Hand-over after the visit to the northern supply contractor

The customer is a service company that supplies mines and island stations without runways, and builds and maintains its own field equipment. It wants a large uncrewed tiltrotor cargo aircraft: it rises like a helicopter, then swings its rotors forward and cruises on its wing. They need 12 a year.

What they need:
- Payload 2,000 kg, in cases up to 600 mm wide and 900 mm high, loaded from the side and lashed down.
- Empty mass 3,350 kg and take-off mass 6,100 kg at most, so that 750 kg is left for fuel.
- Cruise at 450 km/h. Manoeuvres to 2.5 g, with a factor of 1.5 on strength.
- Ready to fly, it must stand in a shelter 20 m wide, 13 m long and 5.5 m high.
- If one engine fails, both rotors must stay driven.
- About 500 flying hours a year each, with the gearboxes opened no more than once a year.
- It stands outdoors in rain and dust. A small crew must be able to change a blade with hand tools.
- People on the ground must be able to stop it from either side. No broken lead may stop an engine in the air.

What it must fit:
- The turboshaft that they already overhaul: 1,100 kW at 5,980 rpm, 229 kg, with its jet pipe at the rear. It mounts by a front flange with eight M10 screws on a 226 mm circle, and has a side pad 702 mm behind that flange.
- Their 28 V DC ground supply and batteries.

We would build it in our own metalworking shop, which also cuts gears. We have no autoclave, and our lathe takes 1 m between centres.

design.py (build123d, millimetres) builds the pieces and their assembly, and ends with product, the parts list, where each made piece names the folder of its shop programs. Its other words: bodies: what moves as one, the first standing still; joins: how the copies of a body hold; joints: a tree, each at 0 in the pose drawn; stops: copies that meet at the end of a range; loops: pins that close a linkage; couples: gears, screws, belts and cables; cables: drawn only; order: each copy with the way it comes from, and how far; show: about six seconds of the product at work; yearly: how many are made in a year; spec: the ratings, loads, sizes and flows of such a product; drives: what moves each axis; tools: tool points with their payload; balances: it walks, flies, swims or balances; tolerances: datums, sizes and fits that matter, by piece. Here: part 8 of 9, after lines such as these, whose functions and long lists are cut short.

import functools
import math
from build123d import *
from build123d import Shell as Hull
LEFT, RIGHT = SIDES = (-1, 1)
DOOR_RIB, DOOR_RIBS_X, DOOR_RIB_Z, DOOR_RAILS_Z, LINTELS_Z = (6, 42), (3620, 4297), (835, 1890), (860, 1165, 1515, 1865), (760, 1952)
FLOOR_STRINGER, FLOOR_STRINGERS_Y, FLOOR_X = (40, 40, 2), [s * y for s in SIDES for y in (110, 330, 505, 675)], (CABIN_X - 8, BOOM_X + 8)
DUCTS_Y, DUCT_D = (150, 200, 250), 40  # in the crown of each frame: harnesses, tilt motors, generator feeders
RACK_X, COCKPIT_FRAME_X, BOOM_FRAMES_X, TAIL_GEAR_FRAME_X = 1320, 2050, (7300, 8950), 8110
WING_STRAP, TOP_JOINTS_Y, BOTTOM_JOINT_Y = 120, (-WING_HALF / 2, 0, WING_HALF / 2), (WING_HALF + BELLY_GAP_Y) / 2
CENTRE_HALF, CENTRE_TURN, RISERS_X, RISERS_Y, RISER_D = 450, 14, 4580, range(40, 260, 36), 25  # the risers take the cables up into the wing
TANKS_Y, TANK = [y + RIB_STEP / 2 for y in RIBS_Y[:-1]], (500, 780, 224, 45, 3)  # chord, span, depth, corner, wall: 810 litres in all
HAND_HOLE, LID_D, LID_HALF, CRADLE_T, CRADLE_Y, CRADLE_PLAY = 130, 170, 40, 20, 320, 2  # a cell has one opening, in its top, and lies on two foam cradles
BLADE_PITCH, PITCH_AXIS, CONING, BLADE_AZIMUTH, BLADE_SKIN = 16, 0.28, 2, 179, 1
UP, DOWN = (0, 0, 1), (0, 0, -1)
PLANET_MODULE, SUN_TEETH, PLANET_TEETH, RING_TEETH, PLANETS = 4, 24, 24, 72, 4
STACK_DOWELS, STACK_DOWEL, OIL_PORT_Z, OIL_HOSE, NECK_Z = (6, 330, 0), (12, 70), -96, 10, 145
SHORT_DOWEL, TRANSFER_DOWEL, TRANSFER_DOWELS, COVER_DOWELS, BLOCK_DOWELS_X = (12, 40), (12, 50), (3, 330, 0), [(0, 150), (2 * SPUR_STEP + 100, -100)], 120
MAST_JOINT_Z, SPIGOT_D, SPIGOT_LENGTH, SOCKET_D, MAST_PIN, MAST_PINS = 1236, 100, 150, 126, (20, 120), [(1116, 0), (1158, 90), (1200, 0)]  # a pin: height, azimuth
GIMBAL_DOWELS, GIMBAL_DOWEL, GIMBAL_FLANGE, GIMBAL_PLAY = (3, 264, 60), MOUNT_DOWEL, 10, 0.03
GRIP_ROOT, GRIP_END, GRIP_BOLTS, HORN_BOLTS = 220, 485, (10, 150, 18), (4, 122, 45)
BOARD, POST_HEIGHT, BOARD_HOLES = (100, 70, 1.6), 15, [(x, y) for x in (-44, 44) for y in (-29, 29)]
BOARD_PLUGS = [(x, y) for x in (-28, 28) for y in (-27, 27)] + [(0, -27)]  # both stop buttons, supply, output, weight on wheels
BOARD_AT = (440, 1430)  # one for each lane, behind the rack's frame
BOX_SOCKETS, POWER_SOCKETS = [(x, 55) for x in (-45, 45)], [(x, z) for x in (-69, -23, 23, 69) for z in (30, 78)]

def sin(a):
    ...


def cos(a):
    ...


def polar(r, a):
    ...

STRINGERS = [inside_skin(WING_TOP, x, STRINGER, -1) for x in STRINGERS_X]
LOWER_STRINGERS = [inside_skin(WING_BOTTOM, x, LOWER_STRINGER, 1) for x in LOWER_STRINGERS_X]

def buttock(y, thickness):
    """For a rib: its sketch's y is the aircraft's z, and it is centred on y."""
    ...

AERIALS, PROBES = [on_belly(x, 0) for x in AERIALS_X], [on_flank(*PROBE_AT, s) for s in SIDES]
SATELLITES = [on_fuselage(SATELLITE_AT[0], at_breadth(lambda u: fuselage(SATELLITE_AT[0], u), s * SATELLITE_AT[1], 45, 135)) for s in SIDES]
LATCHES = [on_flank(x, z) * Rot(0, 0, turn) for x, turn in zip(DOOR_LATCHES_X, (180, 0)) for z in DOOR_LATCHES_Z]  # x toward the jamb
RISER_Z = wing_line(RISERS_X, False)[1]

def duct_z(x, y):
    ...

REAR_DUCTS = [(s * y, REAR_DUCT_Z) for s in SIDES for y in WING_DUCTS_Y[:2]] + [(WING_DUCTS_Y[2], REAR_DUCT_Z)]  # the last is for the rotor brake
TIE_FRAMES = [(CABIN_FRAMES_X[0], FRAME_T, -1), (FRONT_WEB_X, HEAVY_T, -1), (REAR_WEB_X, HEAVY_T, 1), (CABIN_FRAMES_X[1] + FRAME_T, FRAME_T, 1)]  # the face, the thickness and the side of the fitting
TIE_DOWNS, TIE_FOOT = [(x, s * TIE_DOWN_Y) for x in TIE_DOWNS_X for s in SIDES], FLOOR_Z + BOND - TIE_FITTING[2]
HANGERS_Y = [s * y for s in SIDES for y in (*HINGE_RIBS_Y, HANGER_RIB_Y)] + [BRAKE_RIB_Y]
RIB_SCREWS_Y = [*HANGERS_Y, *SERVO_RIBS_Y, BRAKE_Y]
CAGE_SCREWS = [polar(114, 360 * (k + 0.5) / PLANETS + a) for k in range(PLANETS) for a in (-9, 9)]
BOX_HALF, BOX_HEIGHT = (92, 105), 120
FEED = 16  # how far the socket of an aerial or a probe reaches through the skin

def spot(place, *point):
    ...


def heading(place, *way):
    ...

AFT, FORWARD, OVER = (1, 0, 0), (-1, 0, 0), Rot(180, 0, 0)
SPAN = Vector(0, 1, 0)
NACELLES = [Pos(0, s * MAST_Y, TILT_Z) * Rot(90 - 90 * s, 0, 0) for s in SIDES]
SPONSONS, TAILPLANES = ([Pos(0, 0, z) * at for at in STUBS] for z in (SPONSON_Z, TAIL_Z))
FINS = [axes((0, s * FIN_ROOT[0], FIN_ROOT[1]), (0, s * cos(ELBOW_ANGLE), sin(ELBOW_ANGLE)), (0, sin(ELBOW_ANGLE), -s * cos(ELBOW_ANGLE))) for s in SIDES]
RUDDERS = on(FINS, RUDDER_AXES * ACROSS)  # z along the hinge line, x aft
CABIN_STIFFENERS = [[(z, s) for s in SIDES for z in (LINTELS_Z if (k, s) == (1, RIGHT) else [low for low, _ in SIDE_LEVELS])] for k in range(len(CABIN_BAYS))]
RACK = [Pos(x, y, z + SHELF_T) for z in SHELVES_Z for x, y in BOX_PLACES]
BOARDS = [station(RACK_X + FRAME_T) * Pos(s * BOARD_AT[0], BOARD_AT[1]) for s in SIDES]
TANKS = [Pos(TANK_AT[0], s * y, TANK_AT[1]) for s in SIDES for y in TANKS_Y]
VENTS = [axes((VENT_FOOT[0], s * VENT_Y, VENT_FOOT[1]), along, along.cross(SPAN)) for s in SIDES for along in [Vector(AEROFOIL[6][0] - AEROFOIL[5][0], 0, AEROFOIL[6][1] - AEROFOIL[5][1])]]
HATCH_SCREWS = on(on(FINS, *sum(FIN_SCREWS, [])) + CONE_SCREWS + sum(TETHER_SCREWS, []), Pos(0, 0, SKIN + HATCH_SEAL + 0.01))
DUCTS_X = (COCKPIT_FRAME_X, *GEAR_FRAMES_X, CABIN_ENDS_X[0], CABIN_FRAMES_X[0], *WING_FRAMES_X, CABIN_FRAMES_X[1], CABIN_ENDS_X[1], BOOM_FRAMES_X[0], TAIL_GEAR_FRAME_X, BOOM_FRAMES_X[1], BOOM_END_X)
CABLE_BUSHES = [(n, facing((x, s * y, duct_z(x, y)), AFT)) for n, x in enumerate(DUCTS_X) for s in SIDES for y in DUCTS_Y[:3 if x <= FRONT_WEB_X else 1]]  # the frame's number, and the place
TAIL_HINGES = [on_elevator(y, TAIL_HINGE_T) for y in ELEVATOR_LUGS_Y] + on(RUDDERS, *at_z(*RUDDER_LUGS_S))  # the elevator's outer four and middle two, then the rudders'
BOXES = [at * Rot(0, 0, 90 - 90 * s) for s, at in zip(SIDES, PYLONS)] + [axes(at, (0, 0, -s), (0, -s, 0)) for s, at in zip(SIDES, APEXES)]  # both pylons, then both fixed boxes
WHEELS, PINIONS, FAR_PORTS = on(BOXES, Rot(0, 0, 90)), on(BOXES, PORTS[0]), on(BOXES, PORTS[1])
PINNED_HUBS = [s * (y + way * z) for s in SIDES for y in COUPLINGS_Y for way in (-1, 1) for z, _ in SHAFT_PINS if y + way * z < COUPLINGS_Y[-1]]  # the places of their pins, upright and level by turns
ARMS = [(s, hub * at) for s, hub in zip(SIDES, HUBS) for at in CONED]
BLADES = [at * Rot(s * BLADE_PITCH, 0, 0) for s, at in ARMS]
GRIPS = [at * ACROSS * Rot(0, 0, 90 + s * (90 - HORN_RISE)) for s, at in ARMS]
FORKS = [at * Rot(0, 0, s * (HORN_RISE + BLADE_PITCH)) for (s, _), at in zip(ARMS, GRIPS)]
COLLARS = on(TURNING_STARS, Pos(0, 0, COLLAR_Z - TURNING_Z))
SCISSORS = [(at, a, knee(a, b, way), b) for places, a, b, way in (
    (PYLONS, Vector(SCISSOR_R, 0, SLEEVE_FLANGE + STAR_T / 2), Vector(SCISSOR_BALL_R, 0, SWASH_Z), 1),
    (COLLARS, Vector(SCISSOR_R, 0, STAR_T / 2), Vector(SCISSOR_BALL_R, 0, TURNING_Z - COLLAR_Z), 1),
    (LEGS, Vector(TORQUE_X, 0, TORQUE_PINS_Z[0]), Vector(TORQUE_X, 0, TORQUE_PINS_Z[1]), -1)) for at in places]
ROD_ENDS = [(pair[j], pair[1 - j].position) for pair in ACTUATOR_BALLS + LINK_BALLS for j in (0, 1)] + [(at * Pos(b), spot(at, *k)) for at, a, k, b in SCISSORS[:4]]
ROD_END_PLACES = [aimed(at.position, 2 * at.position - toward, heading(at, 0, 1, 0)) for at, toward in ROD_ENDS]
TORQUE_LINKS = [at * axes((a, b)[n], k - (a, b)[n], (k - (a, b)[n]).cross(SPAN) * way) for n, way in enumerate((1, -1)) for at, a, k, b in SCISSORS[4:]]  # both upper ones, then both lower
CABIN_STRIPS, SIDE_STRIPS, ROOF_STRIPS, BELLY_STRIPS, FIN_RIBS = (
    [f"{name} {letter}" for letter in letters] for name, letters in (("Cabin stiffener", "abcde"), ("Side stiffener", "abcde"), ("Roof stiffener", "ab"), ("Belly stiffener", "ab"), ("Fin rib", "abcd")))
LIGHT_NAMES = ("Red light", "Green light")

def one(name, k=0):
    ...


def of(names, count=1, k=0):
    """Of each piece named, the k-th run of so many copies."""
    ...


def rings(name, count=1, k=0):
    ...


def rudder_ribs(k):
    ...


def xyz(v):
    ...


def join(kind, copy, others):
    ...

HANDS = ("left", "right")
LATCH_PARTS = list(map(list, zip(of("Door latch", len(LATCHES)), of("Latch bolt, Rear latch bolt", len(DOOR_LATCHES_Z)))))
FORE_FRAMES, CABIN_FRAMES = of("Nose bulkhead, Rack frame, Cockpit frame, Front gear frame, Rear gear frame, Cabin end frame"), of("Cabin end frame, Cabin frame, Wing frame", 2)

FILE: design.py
for k, (s, side) in enumerate(zip(SIDES, HANDS)):
    ribs, nose_ribs, wall = of("Wing rib", 6, k), of("Nose rib", 6, k), one("Nacelle wall", k)
    bottom_skins = of("Wing bottom skin", 2, k)
    join("glue", one("Keel beam", k), FORE_FRAMES[2:5] + CABIN_FRAMES + of("Boom frame a"))
    join("glue", one("Longeron", k), CABIN_FRAMES)
    join("glue", one("Cabin end frame", k), of("Upper cabin band, Lower cabin band", 1, k))
    join("glue", one("Drag web", k), of("Longeron", 1, k) + of(f"Wing fairing {side}, Centre skin") + of("Wing frame", 2))
    join("glue", one("Fore roof"), of("Satellite aerial", 1, k))
    join("glue", one(f"Fore side {side}"), of("Air data probe", 1, k))
    straps = {"Fore": of(f"Fore lower strap {side}, Fore upper strap {side}"), "Cabin": of("Cabin lower strap, Cabin upper strap", 1, k), "Boom": of(f"Boom lower strap {side}, Boom upper strap {side}")}
    for part, belly, roof in (("Fore", "Fore belly", "Fore roof"), ("Cabin", "Cabin belly", f"Wing fairing {side}"), ("Boom", f"Boom belly {side}", "Boom roof")):
        for strap, skin in zip(straps[part], (belly, roof)):
            join("glue", strap, of(f"{part} side {side}, {skin}"))
    for skin in of(f"Sponson top {side}, Sponson bottom {side}"):
        join("glue", skin, of("Sponson nose rib, Sponson tail rib, Sponson tip", 1, k))
    join("glue", one("Sponson tip", k), of("Sponson cap front, Sponson cap rear", 1, k))
    join("glue", one(f"Sponson top {side}"), of("Front sponson beam, Rear sponson beam", 1, k))
    for n, spars in enumerate((of("Front spar, Rear spar"), of(f"Front spar {side}, Rear spar {side}"))):
        join("glue", one("Wing top skin", 2 * k + n), spars + ribs[3 * n:3 * n + 3])
        join("glue", one("Wing top skin", 2 * k + n), of("Centre stringer", len(STRINGERS)) + of("Outer stringer", len(STRINGERS), k) * n + of("Wing top strap", 1, 2 * k) + of("Wing top strap", 1, 1) * (1 - n))
        join("glue", bottom_skins[n], spars + of("Wing bottom strap", 1, k) + (of("Wing bottom strap", 1, 2 + k) + of("Vent valve", 1, k) if n else of("Centre skin")))
        join("glue", one("Wing nose skin", 2 * k + n), spars[:1] + nose_ribs[3 * n:3 * n + 3])
    for n, y in enumerate(TANKS_Y):
        cell = len(TANKS_Y) * k + n
        join("press", one("Fuel tank", cell), of("Tank seal", 1, cell))
        for cradle, way in zip(of("Tank cradle", 2, cell), (-1, 1)):
            join("glue", cradle, [one("Fuel tank", cell), bottom_skins[y + s * way * CRADLE_Y > BOTTOM_JOINT_Y]])
    for inner, outer in zip(of("Centre stringer", len(STRINGERS)), of("Outer stringer", len(STRINGERS), k)):
        join("glue", inner, [outer, *ribs[:4]])
        join("glue", outer, ribs[4:])
    for stringer in of("Lower stringer", len(LOWER_STRINGERS), k):
        join("glue", stringer, bottom_skins + ribs[:5])
    join("glue", one("Bay skin", k), of("Pylon rib, Engine rib", 1, k) + of(f"Front spar {side}, Rear spar {side}") + of("Wing bottom strap", 1, 2 + k))
    join("glue", one("Bay beam", k), of("Pivot beam", 2, k))
    join("glue", one("Flaperon rod", k), of("Hinge rib", 3, k))
    for skin in of("Tailplane skin a, Tailplane skin b", 1, k):
        join("glue", skin, of("Front tail spar, Rear tail spar, Elbow front, Elbow rear, Tailplane nose strap", 1, k) + of("Tailplane rib, Root nose rib", 3, k) + of("Tail nose rib", 2, k))
    for skin in of("Fin skin a, Fin skin b", 1, k):
        join("glue", skin, of("Front tail spar, Rear tail spar, Fin spar, Fin tip, Fin nose strap", 1, k) + of(", ".join(FIN_RIBS), 1, k))
    for rib, spar_name in zip(FIN_RIBS, ("Front tail spar", "Rear tail spar", "Rear tail spar", "Fin spar")):
        join("glue", one(rib, k), of(spar_name, 1, k))
    join("glue", one("Front tail splice"), of("Root nose rib", 3, k))
    join("glue", one("Front tail spar", k), of("Tail nose rib", 2, k))
    join("glue", one("Rear tail spar", k), of("Tailplane rib", 3, k))
    join("glue", one("Elevator skin", k), of("Surface rib", 4, k))
    for part in of("Rudder skin, Rudder bar", 1, k):
        join("glue", part, rudder_ribs(k))
    join("glue", wall, of("Cowl frame, Bay frame, Bay back, Rear bay frame, Rear inboard frame, Intake cap", 1, k))
    join("glue", one("Bay rail", k), of("Bay frame, Engine frame, Rear bay frame, Front land, Rear land", 1, k))
    join("glue", one("Bay frame", k), of(LIGHT_NAMES[k]) + of("Bay hoop", 1, k))
    join("glue", one("Engine frame", k), of("Engine hoop", 1, k))
    join("glue", one("Nose cowl", k), of("Cowl frame, Intake cap", 1, k))
    for strip in of("Cowl strip a, Cowl strip b", 1, k):
        join("glue", strip, of("Bay frame, Engine frame, Rear bay frame", 1, k))
    join("glue", one(f"Inboard cowl {side}"), of("Bay back, Inboard frame, Rear inboard frame", 1, k))
    join("weld", one("Firewall", k), of("Nacelle wall, Pipe seal, Exhaust half a, Exhaust half b", 1, k))
    join("press", one("Lower mast", k), of("Upper mast", 1, k) + of("Mast pin", len(MAST_PINS), k))
    join("press", one("Guide sleeve", k), of("Mast seal", 1, k))
    join("press", one("Ring gear", k), of("Housing dowel", STACK_DOWELS[0], k))
    join("press", one("Bevel case", 2 + k), of("Transfer dowel", TRANSFER_DOWELS[0], k))
    join("press", one(f"Transfer case {side}"), of("Cover dowel", 2, k))
    join("press", one("Pylon rib", k), of("Block dowel, Rear spar pin", 2, 2 * k) + of("Front spar pin", 2, k))
    join("press", one("Engine rib", k), of("Block dowel, Rear spar pin", 2, 2 * k + 1) + of("Mount dowel", 2, k))
    join("press", one("Lower mast", k), of("Thrust bearing inner, Mast bearing inner", 1, k))
    join("press", one("Upper mast", k), of("Drive collar", 1, k))
    join("press", one("Mast housing", k), of("Thrust bearing outer, Mast bearing outer", 1, k))
    join("press", one("Bevel case", k), of("Stack dowel", STACK_DOWELS[0], k))
    join("press", one("Hub", k), of("Gimbal dowel", GIMBAL_DOWELS[0], k))
    join("press", one("Planet carrier", k), of("Planet pin", PLANETS, k))
    join("press", one("Fixed swashplate", k), of("Swash ball race, Swash bearing inner", 1, k))
    join("press", one("Turning swashplate", k), of("Swash bearing outer", 1, k))
    join("press", one("Cartridge", 4 + k), [one("Tilt bearing inner", 2 + k), one("Tilt sensor rotor", k)])
    join("press", one("Cartridge", k), of("Tilt bearing inner", 1, k))
    join("press", one("Pillow block", 2 + k), of("Tilt sensor", 1, k))
    join("press", one("Sprag clutch", k), [one("Engine shaft", k), one("Bevel pinion", 2 + k)])
    join("press", one("Quill", k), of("Spur bearing inner", 1, k))
    join("press", one("Idler shaft", k), of("Spur bearing inner", 2, 1 + k))
    join("press", one("Cross stub", k), of("Spur bearing inner", 2, 3 + k) + of("Tip coupling", 1, k))
    join("press", one(f"Transfer case {side}"), [one("Spur bearing outer", n + 2 * k) for n in (2, 6)])
    join("press", one("Transfer cover", k), [one("Spur bearing outer", n) for n in (k, 3 + 2 * k, 7 + 2 * k)] + of("Cover seal", 4)[k::2])
    hangers, couplings = of("Shaft sleeve", 4, k), of("Coupling", 2, k) + of("Tip coupling", 1, k)
    join("glue", one("Centre shaft"), [hangers[0], couplings[0]])
    join("glue", one("Middle shaft", k), [hangers[1], hangers[3], *couplings[:2]])
    join("glue", one("Outer shaft", k), [hangers[2], *couplings[1:]])
    for n, pin in enumerate(of("Shaft pin", len(PINNED_HUBS) // 2, k)):
        join("press", couplings[n // 4], [pin])
    for rib, outer in zip(of("Hinge rib", 3, k) + of("Hanger rib", 1, k), of("Hanger bearing outer", 4, k)):
        join("press", rib, [outer])
    join("press", one("Main axle", k), of("Main piston, Wheel brake", 1, k))
join("glue", one("Centre shaft"), of("Rotor brake discs") + of("Shaft sleeve", 1, 8))
join("glue", one("Rear spar"), of("Spar bush", len(REAR_DUCTS)))
join("press", one("Hanger rib", 2), of("Hanger bearing outer", 1, 8))
for n in range(len(HANGERS_Y)):
    join("press", one("Shaft sleeve", n), of("Hanger bearing inner", 1, n))
join("press", one("Tail axle"), of("Tail piston"))
for n, shaft in enumerate(of("Sun shaft, Quill", 2)):
    join("press", shaft, of("Foot bearing inner, Neck bearing inner", 1, n))
    for a, b in (("Bevel case", "Foot bearing outer"), ("Bearing plate", "Neck bearing outer"), ("Cartridge", "Pinion bearing outer"), ("Bevel pinion", "Pinion bearing inner"), ("Bevel pinion", "Core plug"),
                 ("Bevel pinion", "Seal ring"), ("Cartridge", "Pinion seal"), ("Pillow block", "Tilt bearing outer")):
        join("press", one(a, n), of(b, 1, n))
    join("glue", one(("Inner", "Outer")[n // 2] + " flaperon skin", n % 2), of("Flaperon rib", 5, n)[1:])
    join("glue", one("Flaperon horn", n), of("Flaperon rib", 5, n)[:2])
    join("press", one("Flaperon rib", 5 * n), of("Flaperon bush", 1, 2 * n))
    join("press", one("Flaperon rib", 5 * n + 4), of("Flaperon bush", 1, 2 * n + 1))
for n in range(len(TAIL_HINGES)):
    join("press", one("Tail hinge", n), of("Tail bush", 1, n))
for n in range(6):
    join("press", one("Blade grip", n), of("Grip needle bearing, Pitch bearing outer", 1, n))
    join("press", one("Spindle", n), of("Pitch bearing inner", 1, n))
    join("glue", one("Blade spar", n), of("Blade root rib, Blade web", 1, n))
    join("press", one("Blade spar", n), of("Web dowel", 2, n))
    join("glue", one("Blade web", n), of("Blade mid rib, Blade nose rib", 1, n))
    top, bottom = of(f"Blade top {HANDS[n // 3]}, Blade bottom {HANDS[n // 3]}", 1, n % 3)
    join("glue", top, [bottom])
    for skin in (top, bottom):
        join("glue", skin, of("Blade root rib, Blade mid rib, Blade nose rib, Blade tip rib, Blade web, Nose bar, Rear web", 1, n))


# Order of assembly
def put(copies, way=None, travel=None):
    return {"put": copies, **({"from": xyz(way), "travel": travel} if way is not None else {})}


def each(copies, way, travel):
    return [put([copy], way, travel) for copy in copies]


def unit(name, first, steps, way, travel):
    """What is built on the bench and then fitted as one."""
    return [{"group": name, "steps": [put(first), *steps]}, put(["@" + name], way, travel)]


def on_skin(name, places):
    return [put(of(name, 1, n), heading(at, *UP), 30) for n, at in enumerate(places)]


def wheel_shaft(n, shaft):
    up = heading(BOXES[n], *UP)
    inside_case = [*each(of("Bearing plate, Cup shim", 1, n), -up, 360), put(rings("Neck bearing", 1, n), -up, 340), *each(of("Bevel wheel, Wheel shim, Wheel spacer", 1, n), -up, 320)]
    return [*unit(f"wheel shaft {n + 1}", [shaft], inside_case, up, 330), put(rings("Foot bearing", 1, n), -up, 50), put(of("Shaft nut", 1, n), -up, 40),
            put(of("Sump cap", 1, n) if n < 2 else of("Oil cooler, Cooler fan", 1, n - 2), -up, 40), put(of("Sump screw", 4, n), -up, 240)]


def pinion_set(n):
    out = heading(PINIONS[n], *UP)
    return unit(f"pinion {n + 1}", of("Cartridge", 1, n), [put(of("Cartridge shim", 1, n), -out, 40), put(rings("Pinion bearing", 1, n), -out, 140), put(of("Bevel pinion", 1, n), -out, 160), put(of("Core plug", 1, n), -out, 30),
                                                         *each(of("Seal ring, Pinion seal, Pinion nut", 1, n), out, 50)], out, 110)


def pylon_steps(k):
    out = SPAN * SIDES[k]
    pins = [put([pin], (*polar(1, a), 0), 140) for pin, (_, a) in zip(of("Mast pin", len(MAST_PINS), k), MAST_PINS)]
    mast = [put(of("Upper mast", 1, k), UP, 170), *pins, put(rings("Mast bearing", 1, k), DOWN, 470), *each(of("Mast spacer, Mast housing", 1, k), DOWN, 470), put(rings("Thrust bearing", 1, k), DOWN, 150),
            *each(of("Planet carrier, Carrier nut", 1, k), DOWN, 100), put(of("Planet pin", PLANETS, k), DOWN, 40), put(of("Planet bearing", PLANETS, k), DOWN, 80), put(of("Planet", PLANETS, k), DOWN, 80),
            put(of("Planet cage", 1, k), DOWN, 80), put(of("Cage screw", len(CAGE_SCREWS), k), DOWN, 110)]
    steps = [*wheel_shaft(k, one("Sun shaft", k)), *pinion_set(k), put(of("Port screw", 8, k), out, 120), *each(of("Cartridge shim, Cartridge", 1, 4 + k), -out, 50), put(of("Port screw", 8, 2 + k), -out, 120),
             put(of("Ring gear", 1, k), UP, 90), put(of("Stack dowel", 6, k), UP, 130), put(of("Housing dowel", 6, k), UP, 40),
             *unit(f"mast {k + 1}", of("Lower mast", 1, k), mast, UP, 90), put(of("Pylon ring", 1, k), UP, 1520), put(of("Stack screw", 12, k), UP, 210),
             *unit(f"sleeve {k + 1}", of("Guide sleeve", 1, k), [put(of("Mast seal", 1, k), DOWN, 30)], UP, 1100), put(of("Scissor anchor", 1, k), UP, 1100), put(of("Sleeve screw", 6, k), UP, 80)]
    for n, way in ((k, out), (2 + k, -out)):
        steps += [put(rings("Tilt bearing", 1, n), way, 60), put(of("Pillow block", 1, n), way, 60)]
    ram = of("Tilt actuator, Tilt ram", 1, k)
    return [put(of("Block dowel", 4, k), UP, 40), *unit(f"pylon {k + 1}", of("Bevel case", 1, k), [*steps, put(of("Tilt sensor, Tilt sensor rotor", 1, k), -out, 40)], UP, 400), put(of("Block bolt", 2, k) + of("Block bolt", 2, 2 + k), UP, 220),
            put(ram, (0.5, 0, 0.866), 300), put(of("Pivot bolt, Lug bolt", 1, k), -out, 190), put(of("Pivot nut, Lug nut", 1, k), out, 60)]


def engine_steps(k):
    out, side = SPAN * SIDES[k], HANDS[k]
    spur = lambda *numbers: [copy for n in numbers for copy in rings("Spur bearing", 1, n)]
    steps = [*wheel_shaft(2 + k, one("Quill", k)), put(of("Transfer dowel", 3, k), -out, 60), put(of(f"Transfer case {side}"), -out, 170), put(of("Cover dowel", 2, k), -out, 40),
             put(of("Transfer screw", 12, k), -out, 100), *(put(spur(n + 2 * k), -out, 60) for n in (2, 6)),
             put(of("Idler shaft, Cross stub", 1, k), -out, 60), *each([one("Spur gear", n + k) for n in (0, 2, 4)], -out, 170), *(put(spur(n), -out, 130) for n in (k, 3 + 2 * k, 7 + 2 * k)),
             put(of("Transfer cover", 1, k), -out, 150), put(of("Cover seal", 4)[k::2], -out, 110), put(of("Cover screw", 4, k), -out, 70), put(of("Oil pump", 1, k), FORWARD, 40), put(of("Port screw", 8, 4 + k), FORWARD, 340)]
    return [put(of("Mount dowel", 2, k), out, 40), put(of("Nacelle wall", 1, k), out, 100), put(of("Fire bottle", 1, k), -out, 40), put(of("Bottle screw", 2, k), out, 30),
            *unit(f"fixed box {k + 1}", of("Bevel case", 1, 2 + k), steps, out, 120), put(of("Transfer bolt", 6, k), out, 140), *each([one("Engine link", k), one("Link pin", 2 * k)], out, 50),
            put(of("Fuel unit", 1, k), out, 60), put(of("Fuel unit screw", 2, k), out, 60),
            *pinion_set(2 + k), put(of("Sprag clutch", 1, k), AFT, 70), put(of("Engine, Engine shaft", 1, k), AFT, 220), put(of("Link pin", 1, 2 * k + 1), -out, 50),
            *({"put": [one("Engine screw", 8 * k + n % 8) for n in range(first, first + 4)], "path": [[70, 0, 0], [0, 0, z]]} for first, z in ((-2, 500), (2, -500)))]


def nacelle_steps(k):
    out, top = SPAN * SIDES[k], heading(NACELLES[k], *UP)
    return [put(of("Cowl frame, Bay frame, Engine frame, Rear bay frame", 1, k), out, 900), put(of("Bay rail", 1, k), out, 100), put(of(LIGHT_NAMES[k]), out, 100),
            put(of("Inboard frame, Rear inboard frame", 1, k), -out, 100), put(of("Bay back", 1, k), UP, 600),
            *each(of("Firewall, Pipe seal", 1, k), AFT, 320), put(of("Rail screw", 1, k), AFT, 30), put(of(f"Inboard cowl {HANDS[k]}"), AFT, 1150), put(of("Cowl strip a", 1, k), top, 100), put(of("Cowl strip b", 1, k), -top, 100),
            put(of("Bay hoop, Engine hoop, Front land, Rear land", 1, k), out, 520), put(of("Exhaust half a", 1, k), top, 320), put(of("Exhaust half b", 1, k), -top, 320), put(of("Nose cowl", 1, k), FORWARD, 450), put(of("Intake cap", 1, k), FORWARD, 60)]


def rod_ends(*numbers):
    return [put(of("Rod end, Rod end ball", 1, n), heading(ROD_END_PLACES[n], *UP), 40) for n in numbers]


def ball_bolts(*numbers):
    return [put(of("Ball bolt", 1, n), heading(ROD_ENDS[n][0], *SPAN), 55) for n in numbers]


def rotor_steps(k):
    s, side, controls = SIDES[k], HANDS[k], range(3 * k, 3 * k + 3)
    turning = [put(rings("Swash bearing", 1, k), DOWN, 50), put(of("Outer retainer", 1, k), DOWN, 30), put(of("Retainer screw", 8, 2 + k), DOWN, 40)]
    swash = [put(of("Swash ball race, Swash ball", 1, k), DOWN, 90), put(of("Race retainer", 1, k), DOWN, 40), put(of("Retainer screw", 8, 4 + k), DOWN, 40),
             *unit(f"turning swashplate {k + 1}", of("Turning swashplate", 1, k), turning, UP, 60), put(of("Inner retainer", 1, k), UP, 30),
             put(of("Retainer screw", 8, k), UP, 40)]
    head = [put(of("Gimbal shell, Gimbal core", 1, k), UP, 170), put(of("Gimbal dowel", 3, k) + of("Gimbal screw", 6, k), UP, 50)]
    for n in controls:
        out = heading(GRIPS[n], *UP)
        grip = [*each(of("Grip needle bearing, Pitch horn", 1, n), -out, 50), put(of("Horn screw", 4, n), -out, 50)]
        head += [put(of("Spindle", 1, n), out, 40), put(of("Spindle screw", 6, n), out, 320), *unit(f"grip {n + 1}", of("Blade grip", 1, n), grip, out, 370), put(rings("Pitch bearing", 1, n), out, 170),
                 *each(of("Spindle nut, Blade fork", 1, n), out, 60), put(of("Fork screw", GRIP_BOLTS[0], n), out, 300)]
    steps = [*unit(f"swashplate {k + 1}", of("Fixed swashplate", 1, k), swash, UP, 660), put(of("Drive collar", 1, k), UP, 310), put(of("Collar screw", 1, k), heading(COLLARS[k], *FORWARD), 30),
             *unit(f"head {k + 1}", of("Hub", 1, k), head, UP, 200), *each(of("Mast nut, Mast cap", 1, k), UP, 60)]
    for n in controls:
        steps += [*unit(f"actuator {n + 1}", of("Swash actuator, Swash ram", 1, n), rod_ends(2 * n, 2 * n + 1), heading(ROD_ENDS[2 * n][0], *SPAN), 50), *ball_bolts(2 * n, 2 * n + 1),
                  *unit(f"link {n + 1}", of("Pitch link", 1, n), rod_ends(12 + 2 * n, 13 + 2 * n), heading(ARMS[n][1] * Rot(0, CONING, 0), *polar(1, -100 * s), 0), 90), *ball_bolts(12 + 2 * n, 13 + 2 * n)]
    for n in (k, 2 + k):
        way = heading(SCISSORS[n][0], *SPAN)
        steps += [*each(of("Scissor link, Scissor pin", 1, n), way, 50), *unit(f"scissor arm {n + 1}", of("Scissor arm", 1, n), rod_ends(24 + n), way, 50), put(of("Scissor pin", 1, 4 + n), way, 50), *ball_bolts(24 + n)]
    for n in controls:
        out, top, lead, pin = heading(GRIPS[n], *UP), heading(BLADES[n], *UP), heading(BLADES[n], 0, s, 0), heading(FORKS[n], 0, s, 0)
        blade_steps = [*each(of("Blade root rib, Blade web, Blade tip rib", 1, n), out, 450), put(of("Web dowel", 2, n) + of("Blade nose rib", 1, n), lead, 90), put(of("Blade mid rib", 1, n), -lead, 40),
                       put(of(f"Blade bottom {side}", 1, n % 3), -top, 150), put(of("Nose bar, Rear web", 1, n), top, 120), put(of(f"Blade top {side}", 1, n % 3), top, 150)]
        steps += [*unit(f"blade {n + 1}", of("Blade spar", 1, n), blade_steps, out, 210), put(of("Blade bolt", 2, n), -pin, 140), put(of("Blade nut", 2, n), pin, 50)]
    return steps


def fuselage_steps():
    rack = lambda n, kinds, more=(): unit(f"shelf {n + 1}", of("Rack shelf", 1, n), [put(kinds, UP, 60), put(of("Box screw", 36)[12 * n:12 * n + 12], DOWN, 50), *more], SPAN, 900)
    boards = [put(of("Board post", 8), AFT, 30), put(of("Post screw", 8), FORWARD, 30), put(of("Stop board", 2), AFT, 30), put(of("Post screw", 8, 1), AFT, 30)]
    buttons = [put([copy], SPAN * s * way, 40) for k, s in enumerate(SIDES) for copy, way in zip(of("Stop button, Stop button nut", 1, k), (1, -1))]
    straps = [put(of(f"Fore {level} strap {side}, Boom {level} strap {side}") + of(f"Cabin {level} strap", 1, k), (0, s * cos(45), way * sin(45)), 60)
              for k, (s, side) in enumerate(zip(SIDES, HANDS)) for level, way in (("lower", -1), ("upper", 1))]
    bushes = of("Cable bush", len(CABLE_BUSHES))
    stiffeners = [put([one(name, n) for name, places in zip(CABIN_STRIPS, CABIN_STIFFENERS) for n, at in enumerate(places) if at[1] == s], SPAN * -s, 150) for s in SIDES]
    stiffeners += [*(put([one(name, k) for name in SIDE_STRIPS], SPAN * s, 100) for k, s in enumerate(SIDES)), put(of(", ".join(ROOF_STRIPS), 2), UP, 100), put(of(", ".join(BELLY_STRIPS), 2), DOWN, 100),
                   put(of("Bay coaming", 2), DOWN, 100)]
    steps = [put(of("Wing frame")), put(of("Keel beam, Longeron", 2), AFT, 2400), *each(of("Wing frame, Cabin frame, Cabin end frame", 1, 1) + of("Boom frame a"), AFT, 2500),
             *each(of("Cabin frame, Cabin end frame, Rear gear frame, Front gear frame, Cockpit frame"), FORWARD, 1600), put(bushes[:-6], FORWARD, 30),
             *(step for n, (*_, way) in enumerate(TIE_FRAMES) for step in (put(of("Tie-down fitting", 2, n), (way, 0, 0), 40), put(of("Fitting screw", 6, n), (-way, 0, 0), 40))),
             put(of("Floor stringer", len(FLOOR_STRINGERS_Y)), AFT, 3800), put(of("Cargo floor"), AFT, 3800),
             put(of("Tie-down", len(TIE_DOWNS)), UP, 70), put(of("Fore stringer, Boom stringer") + of("Drag web", 2), UP, 200),
             put(of("Rack frame, Boom frame b"), DOWN, 60), put(of("Nose bulkhead") + of("Tail gear beam", 2), FORWARD, 30), put(of("Tail gear frame"), DOWN, 60), *each(of("Boom end frame, Cone frame"), AFT, 50),
             put(bushes[-6:], FORWARD, 30), *stiffeners,
             put(of("Upper cabin band", 2) + of("Upper cone band"), UP, 300), put(of("Lower cabin band", 2) + of("Lower cone band"), DOWN, 300),
             *boards, *rack(0, of("Battery", 4) + of("Power unit", 2)), *rack(1, of("Flight computer, Utility driver, Actuator driver", 2)),
             *rack(2, of("Data link, Navigation unit", 2) + of("Mission computer") + of("Flight computer", 1, 2), buttons), *straps,
             put(of("Fore keel strap, Rear keel strap"), DOWN, 100), put(of("Cabin belly, Fore belly, Boom belly left, Boom belly right"), DOWN, 300), put(of("Nose frame"), FORWARD, 50),
             put(of("Nose chin, Cone bottom"), DOWN, 450),
             put(of("Nose tip, Front tail frame, Rear tail frame, Tail ring"), UP, 450), put(of("Servo bracket", 2), UP, 600), put(of("Nose top"), UP, 550), *on_skin("Aerial", AERIALS),
             put(of("Tail strut, Tail piston"), DOWN, 400), put(of("Tail leg bolt", 4), FORWARD, 50), put(of("Tail axle"), SPAN, 280)]
    for k, (s, side) in enumerate(zip(SIDES, HANDS)):
        steps += [put(of("Tail beam bolt", 2, k), SPAN * s, 40), put(of(f"Fore side {side}, Cabin side {side}, Boom side {side}"), SPAN * s, 400)]
    steps += [{"group": "gear beams", "steps": [put(of("Gear beam")), put(of("Front sponson beam", 2), FORWARD, 30), put(of("Rear sponson beam", 2), AFT, 30)]}, {"put": ["@gear beams"], "path": [[0, 0, -75], [0, 2600, 0]]}]
    for k, (s, side) in enumerate(zip(SIDES, HANDS)):
        out = SPAN * s
        for n, way in ((k, Vector(FORWARD)), (2 + k, Vector(AFT))):
            steps += [put(of("Sponson bolt", 3, n), way, 50), {"put": of("Sponson nut", 3, n), "path": [xyz(way * -30), xyz(out * 900)]}]
        steps += [put(of("Main strut, Main piston", 1, k), DOWN, 300), put(of("Leg bolt", 4, k), FORWARD, 50), put(of("Leg bolt", 4, 2 + k), AFT, 50),
                  {"put": of(f"Sponson bottom {side}"), "path": [[0, 0, -80], [0, s * 800, 0]]}, put(of("Sponson tip", 1, k), out, 50), put(of("Sponson nose rib, Sponson tail rib", 1, k), UP, 400), put(of(f"Sponson top {side}"), UP, 220),
                  put(of("Sponson cap front, Sponson cap rear", 1, k), out, 50),
                  put(of("Torque link", 1, k), heading(TORQUE_LINKS[k], *AFT), 60), put(of("Torque link", 1, 2 + k), FORWARD, 60),
                  put([one("Torque link pin", n + k) for n in (0, 2)] + of("Knee bolt", 1, k), SPAN, 145),
                  put([one("Torque link nut", n + k) for n in (0, 2, 4)], -SPAN, 40),
                  put(of("Main axle", 1, k), -out, 360), put(of("Wheel brake", 1, k), out, 240), put(of("Main wheel, Main tyre", 1, k), out, 200), put(of("Axle nut", 1, k), out, 40),
                  put(of("Tail wheel, Tail tyre", 1, k), out, 200), put(of("Tail axle nut", 1, k), out, 50)]
    door_way = (0, cos(20), sin(20))
    door = [put(of("Door rail", len(DOOR_RAILS_Z)), -SPAN, 100), put(of("Door rib"), FORWARD, 60), put(of("Door rib", 1, 1), AFT, 60)]
    latches = [{"put": parts, "path": [xyz(heading(at, *FORWARD) * 55), xyz(heading(at, *DOWN) * 60), [0, -780, 0], [0, 0, 2000]]} for parts, at in zip(LATCH_PARTS, LATCHES)]
    return steps + [*unit("door", of("Cargo door"), door, SPAN, 200), *latches, put(of("Door actuator, Door actuator output"), door_way, 50), put(of("Fore crown strap, Rear crown strap"), UP, 100),
                    put(of("Fore roof, Boom roof, Wing fairing left, Wing fairing right"), UP, 700), *on_skin("Satellite aerial", SATELLITES), *on_skin("Air data probe", PROBES)]


def tail_steps():
    steps = [put(of("Front tail splice, Rear tail splice"), UP, 400), put(of("Front tail spar, Rear tail spar", 2), UP, 400), put(of("Tail bolt", 16) + of("Tail splice bolt", 10), FORWARD, 50),
             put(of("Tail nut", 26), AFT, 30), put(of("Tailplane rib", 6), UP, 150), put(of("Tail hinge", 4), AFT, 60),
             put(of("Hinge screw, Root hinge screw", 4), FORWARD, 35)]
    for k, s in enumerate(SIDES):
        steps += [put(of("Tail bush", 1, 2 * k), SPAN * s, 20), put(of("Tail bush", 1, 2 * k + 1), SPAN * -s, 20),
                  *unit(f"elevator {k + 1}", of("Elevator skin", 1, k), each(of("Surface rib", 4, k), SPAN * s, 1650), AFT, 100)]
    steps += [{"put": of("Servo, Servo ram", 1, 4), "path": [[330, 0, 0], [0, 0, 300]]}, put(of("Tail hinge", 2, 2), AFT, 60), put(of("Middle hinge screw", 4), FORWARD, 45),
              *(put(of("Tail bush", 1, 4 + k), SPAN * -s, 20) for k, s in enumerate(SIDES)), put(of("Elevator lever"), UP, 300), put(of("Elevator bar"), SPAN, 4250), put(of("Elevator pin") + of("Horn pin", 1, 4), SPAN, 100),
              put(of("Servo nut, Horn nut", 1, 4), -SPAN, 30),
              *(put(of("Cone strap", 1, k), SPAN * -s, 60) for k, s in enumerate(SIDES)), put(of("Cone top"), UP, 450), put(of("Tail tip"), AFT, 50)]
    for k, s in enumerate(SIDES):
        top, face, hinge, aft = heading(TAILPLANES[k], *UP), heading(FINS[k], *UP), heading(RUDDERS[k], *UP), heading(RUDDERS[k], *AFT)
        hinges = [put(of("Tail hinge", 2, 3 + k), aft, 30), put(of("Hinge screw", 4, 1 + k), -aft, 30), put(of("Tail bush", 1, 6 + 2 * k), hinge, 20), put(of("Tail bush", 1, 7 + 2 * k), -hinge, 20)]
        steps += [put(of("Root nose rib", 3, k) + of("Tail nose rib", 2, k), FORWARD, 60), put(of("Tailplane skin a", 1, k), top, 100), put(of("Tailplane nose strap", 1, k), -top, 100),
                  put(of("Tailplane skin b", 1, k), -top, 100), put(of("Elbow front", 1, k), FORWARD, 600), put(of("Elbow rear", 1, k), AFT, 600),
                  put(of("Fin skin b", 1, k), -face, 100), *unit(f"fin spar {k + 1}", of("Fin spar", 1, k), hinges, face, 100),
                  *unit(f"rudder {k + 1}", of("Rudder skin", 1, k), each(rudder_ribs(k), hinge, 1250), aft, 350), put(of("Rudder bar", 1, k), hinge, 1400),
                  {"put": of("Rudder servo, Rudder servo shaft", 1, k), "path": [xyz(hinge * -45), xyz(face * 100)]}, put(of("Rudder servo screw", 2, k), hinge, 30),
                  put(of(", ".join([*FIN_RIBS, "Fin nose strap"]), 1, k), face, 130), put(of("Fin skin a", 1, k), face, 100), put(of("Fin tip", 1, k), heading(FINS[k], *AFT), 50), put(of("Fin cover, Servo cover", 1, k), face, 50)]
    return steps + [put(of("Cone cover"), DOWN, 80), put(of("Fore tether cover, Rear tether cover"), SPAN, 30), *on_skin("Hatch screw", HATCH_SCREWS)]


def bay_frame_steps(k):
    out = SPAN * SIDES[k]
    steps = [put(of("Pivot beam", 1, 2 * k + n), SPAN * way, 220) for n, way in enumerate((-1, 1))]
    for n, way in enumerate((-1, 1)):
        steps += [put(of(("Pylon rib", "Engine rib")[n], 1, k), out * way, 30), put(of("Bay bolt", 4, 2 * k + n), out * way, 100)]
    return unit(f"bay frame {k + 1}", of("Bay beam", 1, k), [*steps, put(of("Down stop", 1, k), UP, 140), put(of("Down stop nut", 1, k), DOWN, 40)], UP, 350)


def wing_steps():
    hangers = [rib for k in (0, 1) for rib in of("Hinge rib", 3, k) + of("Hanger rib", 1, k)] + of("Hanger rib", 1, 2)
    steps = [put(of("Centre skin"), UP, 400), put(of("Front spar, Rear spar"), UP, 400), put(of("Wing bolt", 4), FORWARD, 60), put(of("Wing nut", 4), AFT, 50), put(of("Wing bolt", 4, 1), AFT, 60), put(of("Wing nut", 4, 1), FORWARD, 50),
             put(of("Spar bush", len(REAR_DUCTS)), AFT, 30),
             put(of("Spar splice", 4), UP, 300), put(of("Front spar left, Front spar right, Rear spar left, Rear spar right"), UP, 400), put(of("Splice bolt", 32), FORWARD, 60),
             put(of("Splice nut", 32), AFT, 40), put(of("Splice bolt", 32, 1), AFT, 140), put(of("Splice nut", 32, 1), FORWARD, 40),
             *bay_frame_steps(0), *bay_frame_steps(1), put(of("Rear spar pin", 8) + of("Rib bolt, Beam bolt", 12), AFT, 60), put(of("Front spar pin", 4) + of("Rib bolt", 6, 2), FORWARD, 60),
             *(step for n, rib in enumerate(hangers) for step in unit(f"hanger {n + 1}", [rib], [put(rings("Hanger bearing", 1, n), SPAN, 30), put(of("Shaft sleeve", 1, n), SPAN, 45)], AFT, 60)),
             put(of("Servo rib", 4), AFT, 80), put(of("Rotor brake, Rotor brake discs"), AFT, 80), put(of("Hanger bolt", 2 * len(RIB_SCREWS_Y)), FORWARD, 50),
             put(of("Centre shaft"), SPAN, 6500)]
    for k, s in enumerate(SIDES):
        out = SPAN * s
        for n, shaft in enumerate(("Middle shaft", "Outer shaft")):
            steps += [{"put": of("Coupling", 1, 2 * k + n), "path": [xyz(out * 60), [45, 0, 0], [0, 0, 300]]}, put(of(shaft, 1, k), out, 4550 - 2500 * n)]
        pins = of("Shaft pin", len(PINNED_HUBS) // 2, k)
        steps += [put(of("Tip coupling", 1, k), out, 160), put(pins[::2], UP, 110), put(pins[1::2], AFT, 110), {"put": of("Nose rib", 1, 6 * k), "path": [xyz(out * 400), [-80, 0, 0]]}, put(of("Nose rib", 6, k)[1:], FORWARD, 80)]
    steps.append(put(of("Wing rib", 12), UP, 350))
    for k, s in enumerate(SIDES):
        steps += [{"put": of("Lower stringer", 1, len(LOWER_STRINGERS) * k + n), "path": [xyz(SPAN * s * 400), xyz(heading(buttock(0, 0) * at, 0, -40, 0))]} for n, at in enumerate(LOWER_STRINGERS)]
        steps += [*each(of("Wing bottom skin, Wing nose skin", 2, k), SPAN * s, 5500), put(of("Bay skin", 1, k), DOWN, 100), put(of("Wing bottom strap", 4)[k::2], DOWN, 100), put(of("Vent valve", 1, k), heading(VENTS[k], *UP), 350)]
    steps += [put(of("Tank cradle", 2 * len(TANKS)), UP, 340), put(of("Fuel tank", len(TANKS)), UP, 320), *(put(of("Tank pump, Tank seal", 1, n), UP, 300) for n in range(len(TANKS)))]
    for n, at in enumerate(STRINGERS):
        up = heading(buttock(0, 0) * at, 0, 1, 0)
        steps += [put(of("Centre stringer", 1, n), up, 60), put([one("Outer stringer", n + k * len(STRINGERS)) for k in (0, 1)], up, 60)]
    steps += [put(of("Wing top skin", 4), UP, 150), put(of("Wing top strap", 3), UP, 150)]
    for k, s in enumerate(SIDES):
        out = SPAN * s
        for n in (k, 2 + k):
            ribs = [*each(of("Flaperon rib", 5, n)[1:], out, 2500), *each([one("Flaperon horn", n), one("Flaperon rib", 5 * n), one("Flaperon bush", 2 * n)], -out, 30), put(of("Flaperon bush", 1, 2 * n + 1), out, 30)]
            steps += unit(f"flaperon {n + 1}", [one(("Inner", "Outer")[n // 2] + " flaperon skin", k)], ribs, AFT, 200)
        steps.append(put(of("Flaperon rod", 1, k), out, 4000))
        for n in (k, 2 + k):
            steps += [put(of("Servo, Servo ram", 1, n), DOWN, 150), put(of("Servo pin, Horn pin", 1, n), out, 110), put(of("Servo nut, Horn nut", 1, n), -out, 30)]
    return steps


ORDER = fuselage_steps() + tail_steps() + wing_steps() + [step for stage in (pylon_steps, engine_steps, nacelle_steps, rotor_steps) for k in (0, 1) for step in stage(k)]


def cable(d, *runs, finish="black rubber"):
    """Each run is a body and the corners that the cable takes on it; bends are four diameters round."""
    corners, through = [(body, Vector(*p)) for body, *points in runs for p in points], []
    for n, (body, p) in enumerate(corners):
        for way, (_, q) in [(step, corners[n + step]) for step in (-1, 1) if 0 <= n + step < len(corners)]:
            reach = min(4 * d, (q - p).length / 2.2) if 0 < n < len(corners) - 1 else 0
            through.append([body, xyz(p + (q - p).normalized() * reach), xyz((q - p).normalized() * way)])
    return {"d": d, "finish": finish, "through": through}


def plug(n, socket, out=0):
    """A socket on the outer side of a box in the rack."""
    x, z = (POWER_SOCKETS if n in (4, 5, 8, 9, 10, 11) else BOX_SOCKETS)[socket]
    return spot(RACK[n], x, math.copysign(BOX_HALF[1] + 12 + out, RACK[n].position.Y), z)


def patch(d, a, b, out):
    """A lead between two sockets on one side of the rack."""
    return cable(d, (FIXED, plug(*a), plug(*a, out), plug(*b, out), plug(*b)))


def to_board(lane, n):
    """Through the top window of the rack's frame, to a plug of that lane's stop board."""
    y, z = SIDES[lane] * (290 - 8 * n), BOARD_AT[1] + 70
    return [(RACK_X - 50, y, z), (RACK_X + 70 + 7 * n, y, z), *(spot(BOARDS[lane], *BOARD_PLUGS[n], POST_HEIGHT + BOARD[2] + height) for height in (50 + 7 * n, 0))]


def roof_run(box, socket, s, duct, aside, rise, to):
    """From a socket in the rack up to the roof and aft through the frames, as far as x = to; the lead lies aside and rise from the middle of each duct."""
    out = plug(box, socket, 70 + 10 * socket)
    at = lambda x, frame_x: (x, s * (DUCTS_Y[duct] + aside), duct_z(frame_x, DUCTS_Y[duct]) + rise)
    return [plug(box, socket), out, (RACK_X + 130, out.Y, out.Z), at(COCKPIT_FRAME_X - 150, COCKPIT_FRAME_X - 100), *(at(x, x) for x in DUCTS_X if x < to), at(to, to)]


def riser(box, socket, s, duct, aside, rise, n):
    """On from the roof, and up through the n-th hole of the centre skin."""
    return [*roof_run(box, socket, s, duct, aside, rise, RISERS_X - 150), *((RISERS_X, s * RISERS_Y[n], RISER_Z + z) for z in (-110, 65))]


def hose(d, *runs):
    return cable(d, *runs, finish="stainless steel")


def fed(at):
    """The last way to the socket of an aerial or a probe."""
    return [spot(at, 0, 0, -FEED - reach) for reach in (45, 0)]

# Rail 28 V DC: each engine's starter-generator, 400 A, feeds one power unit, 600 A, through two feeders of 95 mm2; two batteries of 24 V 17 Ah back each up and meet its peaks, each with both its leads.
# Every actuator is duplex, and each of its two motors takes half the current. The left power unit and actuator driver are lane A and the right ones lane B; their harnesses keep to their own side of the roof.
# Power unit -> actuator driver, two leads of 95 mm2: 17 channels, 435 A with every motor at peak, on a driver of 500 A.
# Each actuator driver -> each pylon's 3 swashplate actuators (3 x 33 A, brakes, position sensors), tilt sensor, engine control and fuel unit: a front wing harness a side, 100 A.
# Each actuator driver -> one tilt motor and its brake (90 A), 2 flaperon servos (2 x 8 A) and fire bottle: a rear wing harness a side, 106 A. The last lead to a swashplate actuator or flaperon servo holds the cores of both lanes.
# Each actuator driver -> elevator and both rudder servos (3 x 8 A): a tail harness.
# Two leads of 95 mm2 tie both power units through a contactor at each end, so that either generator feeds both lanes; a short opens the tie.
# Each power unit -> its own utility driver, 100 A -> that wing's tank pumps (5 x 2 A) and that side's wheel brake (5 A); the right one also rotor brake and door actuator (5 A each).
# Both front wing harnesses -> that side's standby oil pump (15 A), fuel unit (10 A) and position light (0.2 A).
# Power units -> flight computers, radios, navigation, mission computer and stop board, 30 A: rack cables with power and data cores. Radios and navigation units -> aerials and air data probes.
# Each lane has a stop board on its own power unit, with one NC contact of each stop button and the weight-on-wheels switch of its side. Only with weight on the wheels does an open loop trip
# that lane's drive contactors and fuel valve. These latch, and need the board's pulse to open: in the air no broken lead, fuse or relay and no lost supply stops an engine.
# The actuators' brakes close without power; the rotor brake and wheel brakes need power to apply.
# Fuel: each cell's pump sends it through a non-return valve and the transfer hose to the outermost cell of its wing, which so stays full at any bank. That cell's pump feeds the fuel unit through
# a shut-off valve outside the engine bay. The hose across the middle has a valve at each end for cross-feed, and a level vent line joins all the lids and both vent valves.
# Oil: each side's quill drives its pump and its cooler's fan, so both run on either engine. The pump draws from the tank and feeds, through cooler and filter, the nozzles in the bearing plate, cartridges,
# mast housing and transfer case of its side; it scavenges each case at its lowest point, the tilting one in hover and in cruise. The electric pump in the tank starts when the pressure falls.
# 27 kW warm 0.7 kg/s of air by 38 K and the oil by 21 K.
# Hoses and cables end in their ports and sockets without unions, tees, plugs or clips, and only their ways through the fuselage's frames and the rear spar have bushes
CABLES, FIXED = [], "airframe"
TRUNK, JUNCTION_X = (5085, 2503), 10600  # the rear harnesses' way through the ribs; where the tail harnesses branch
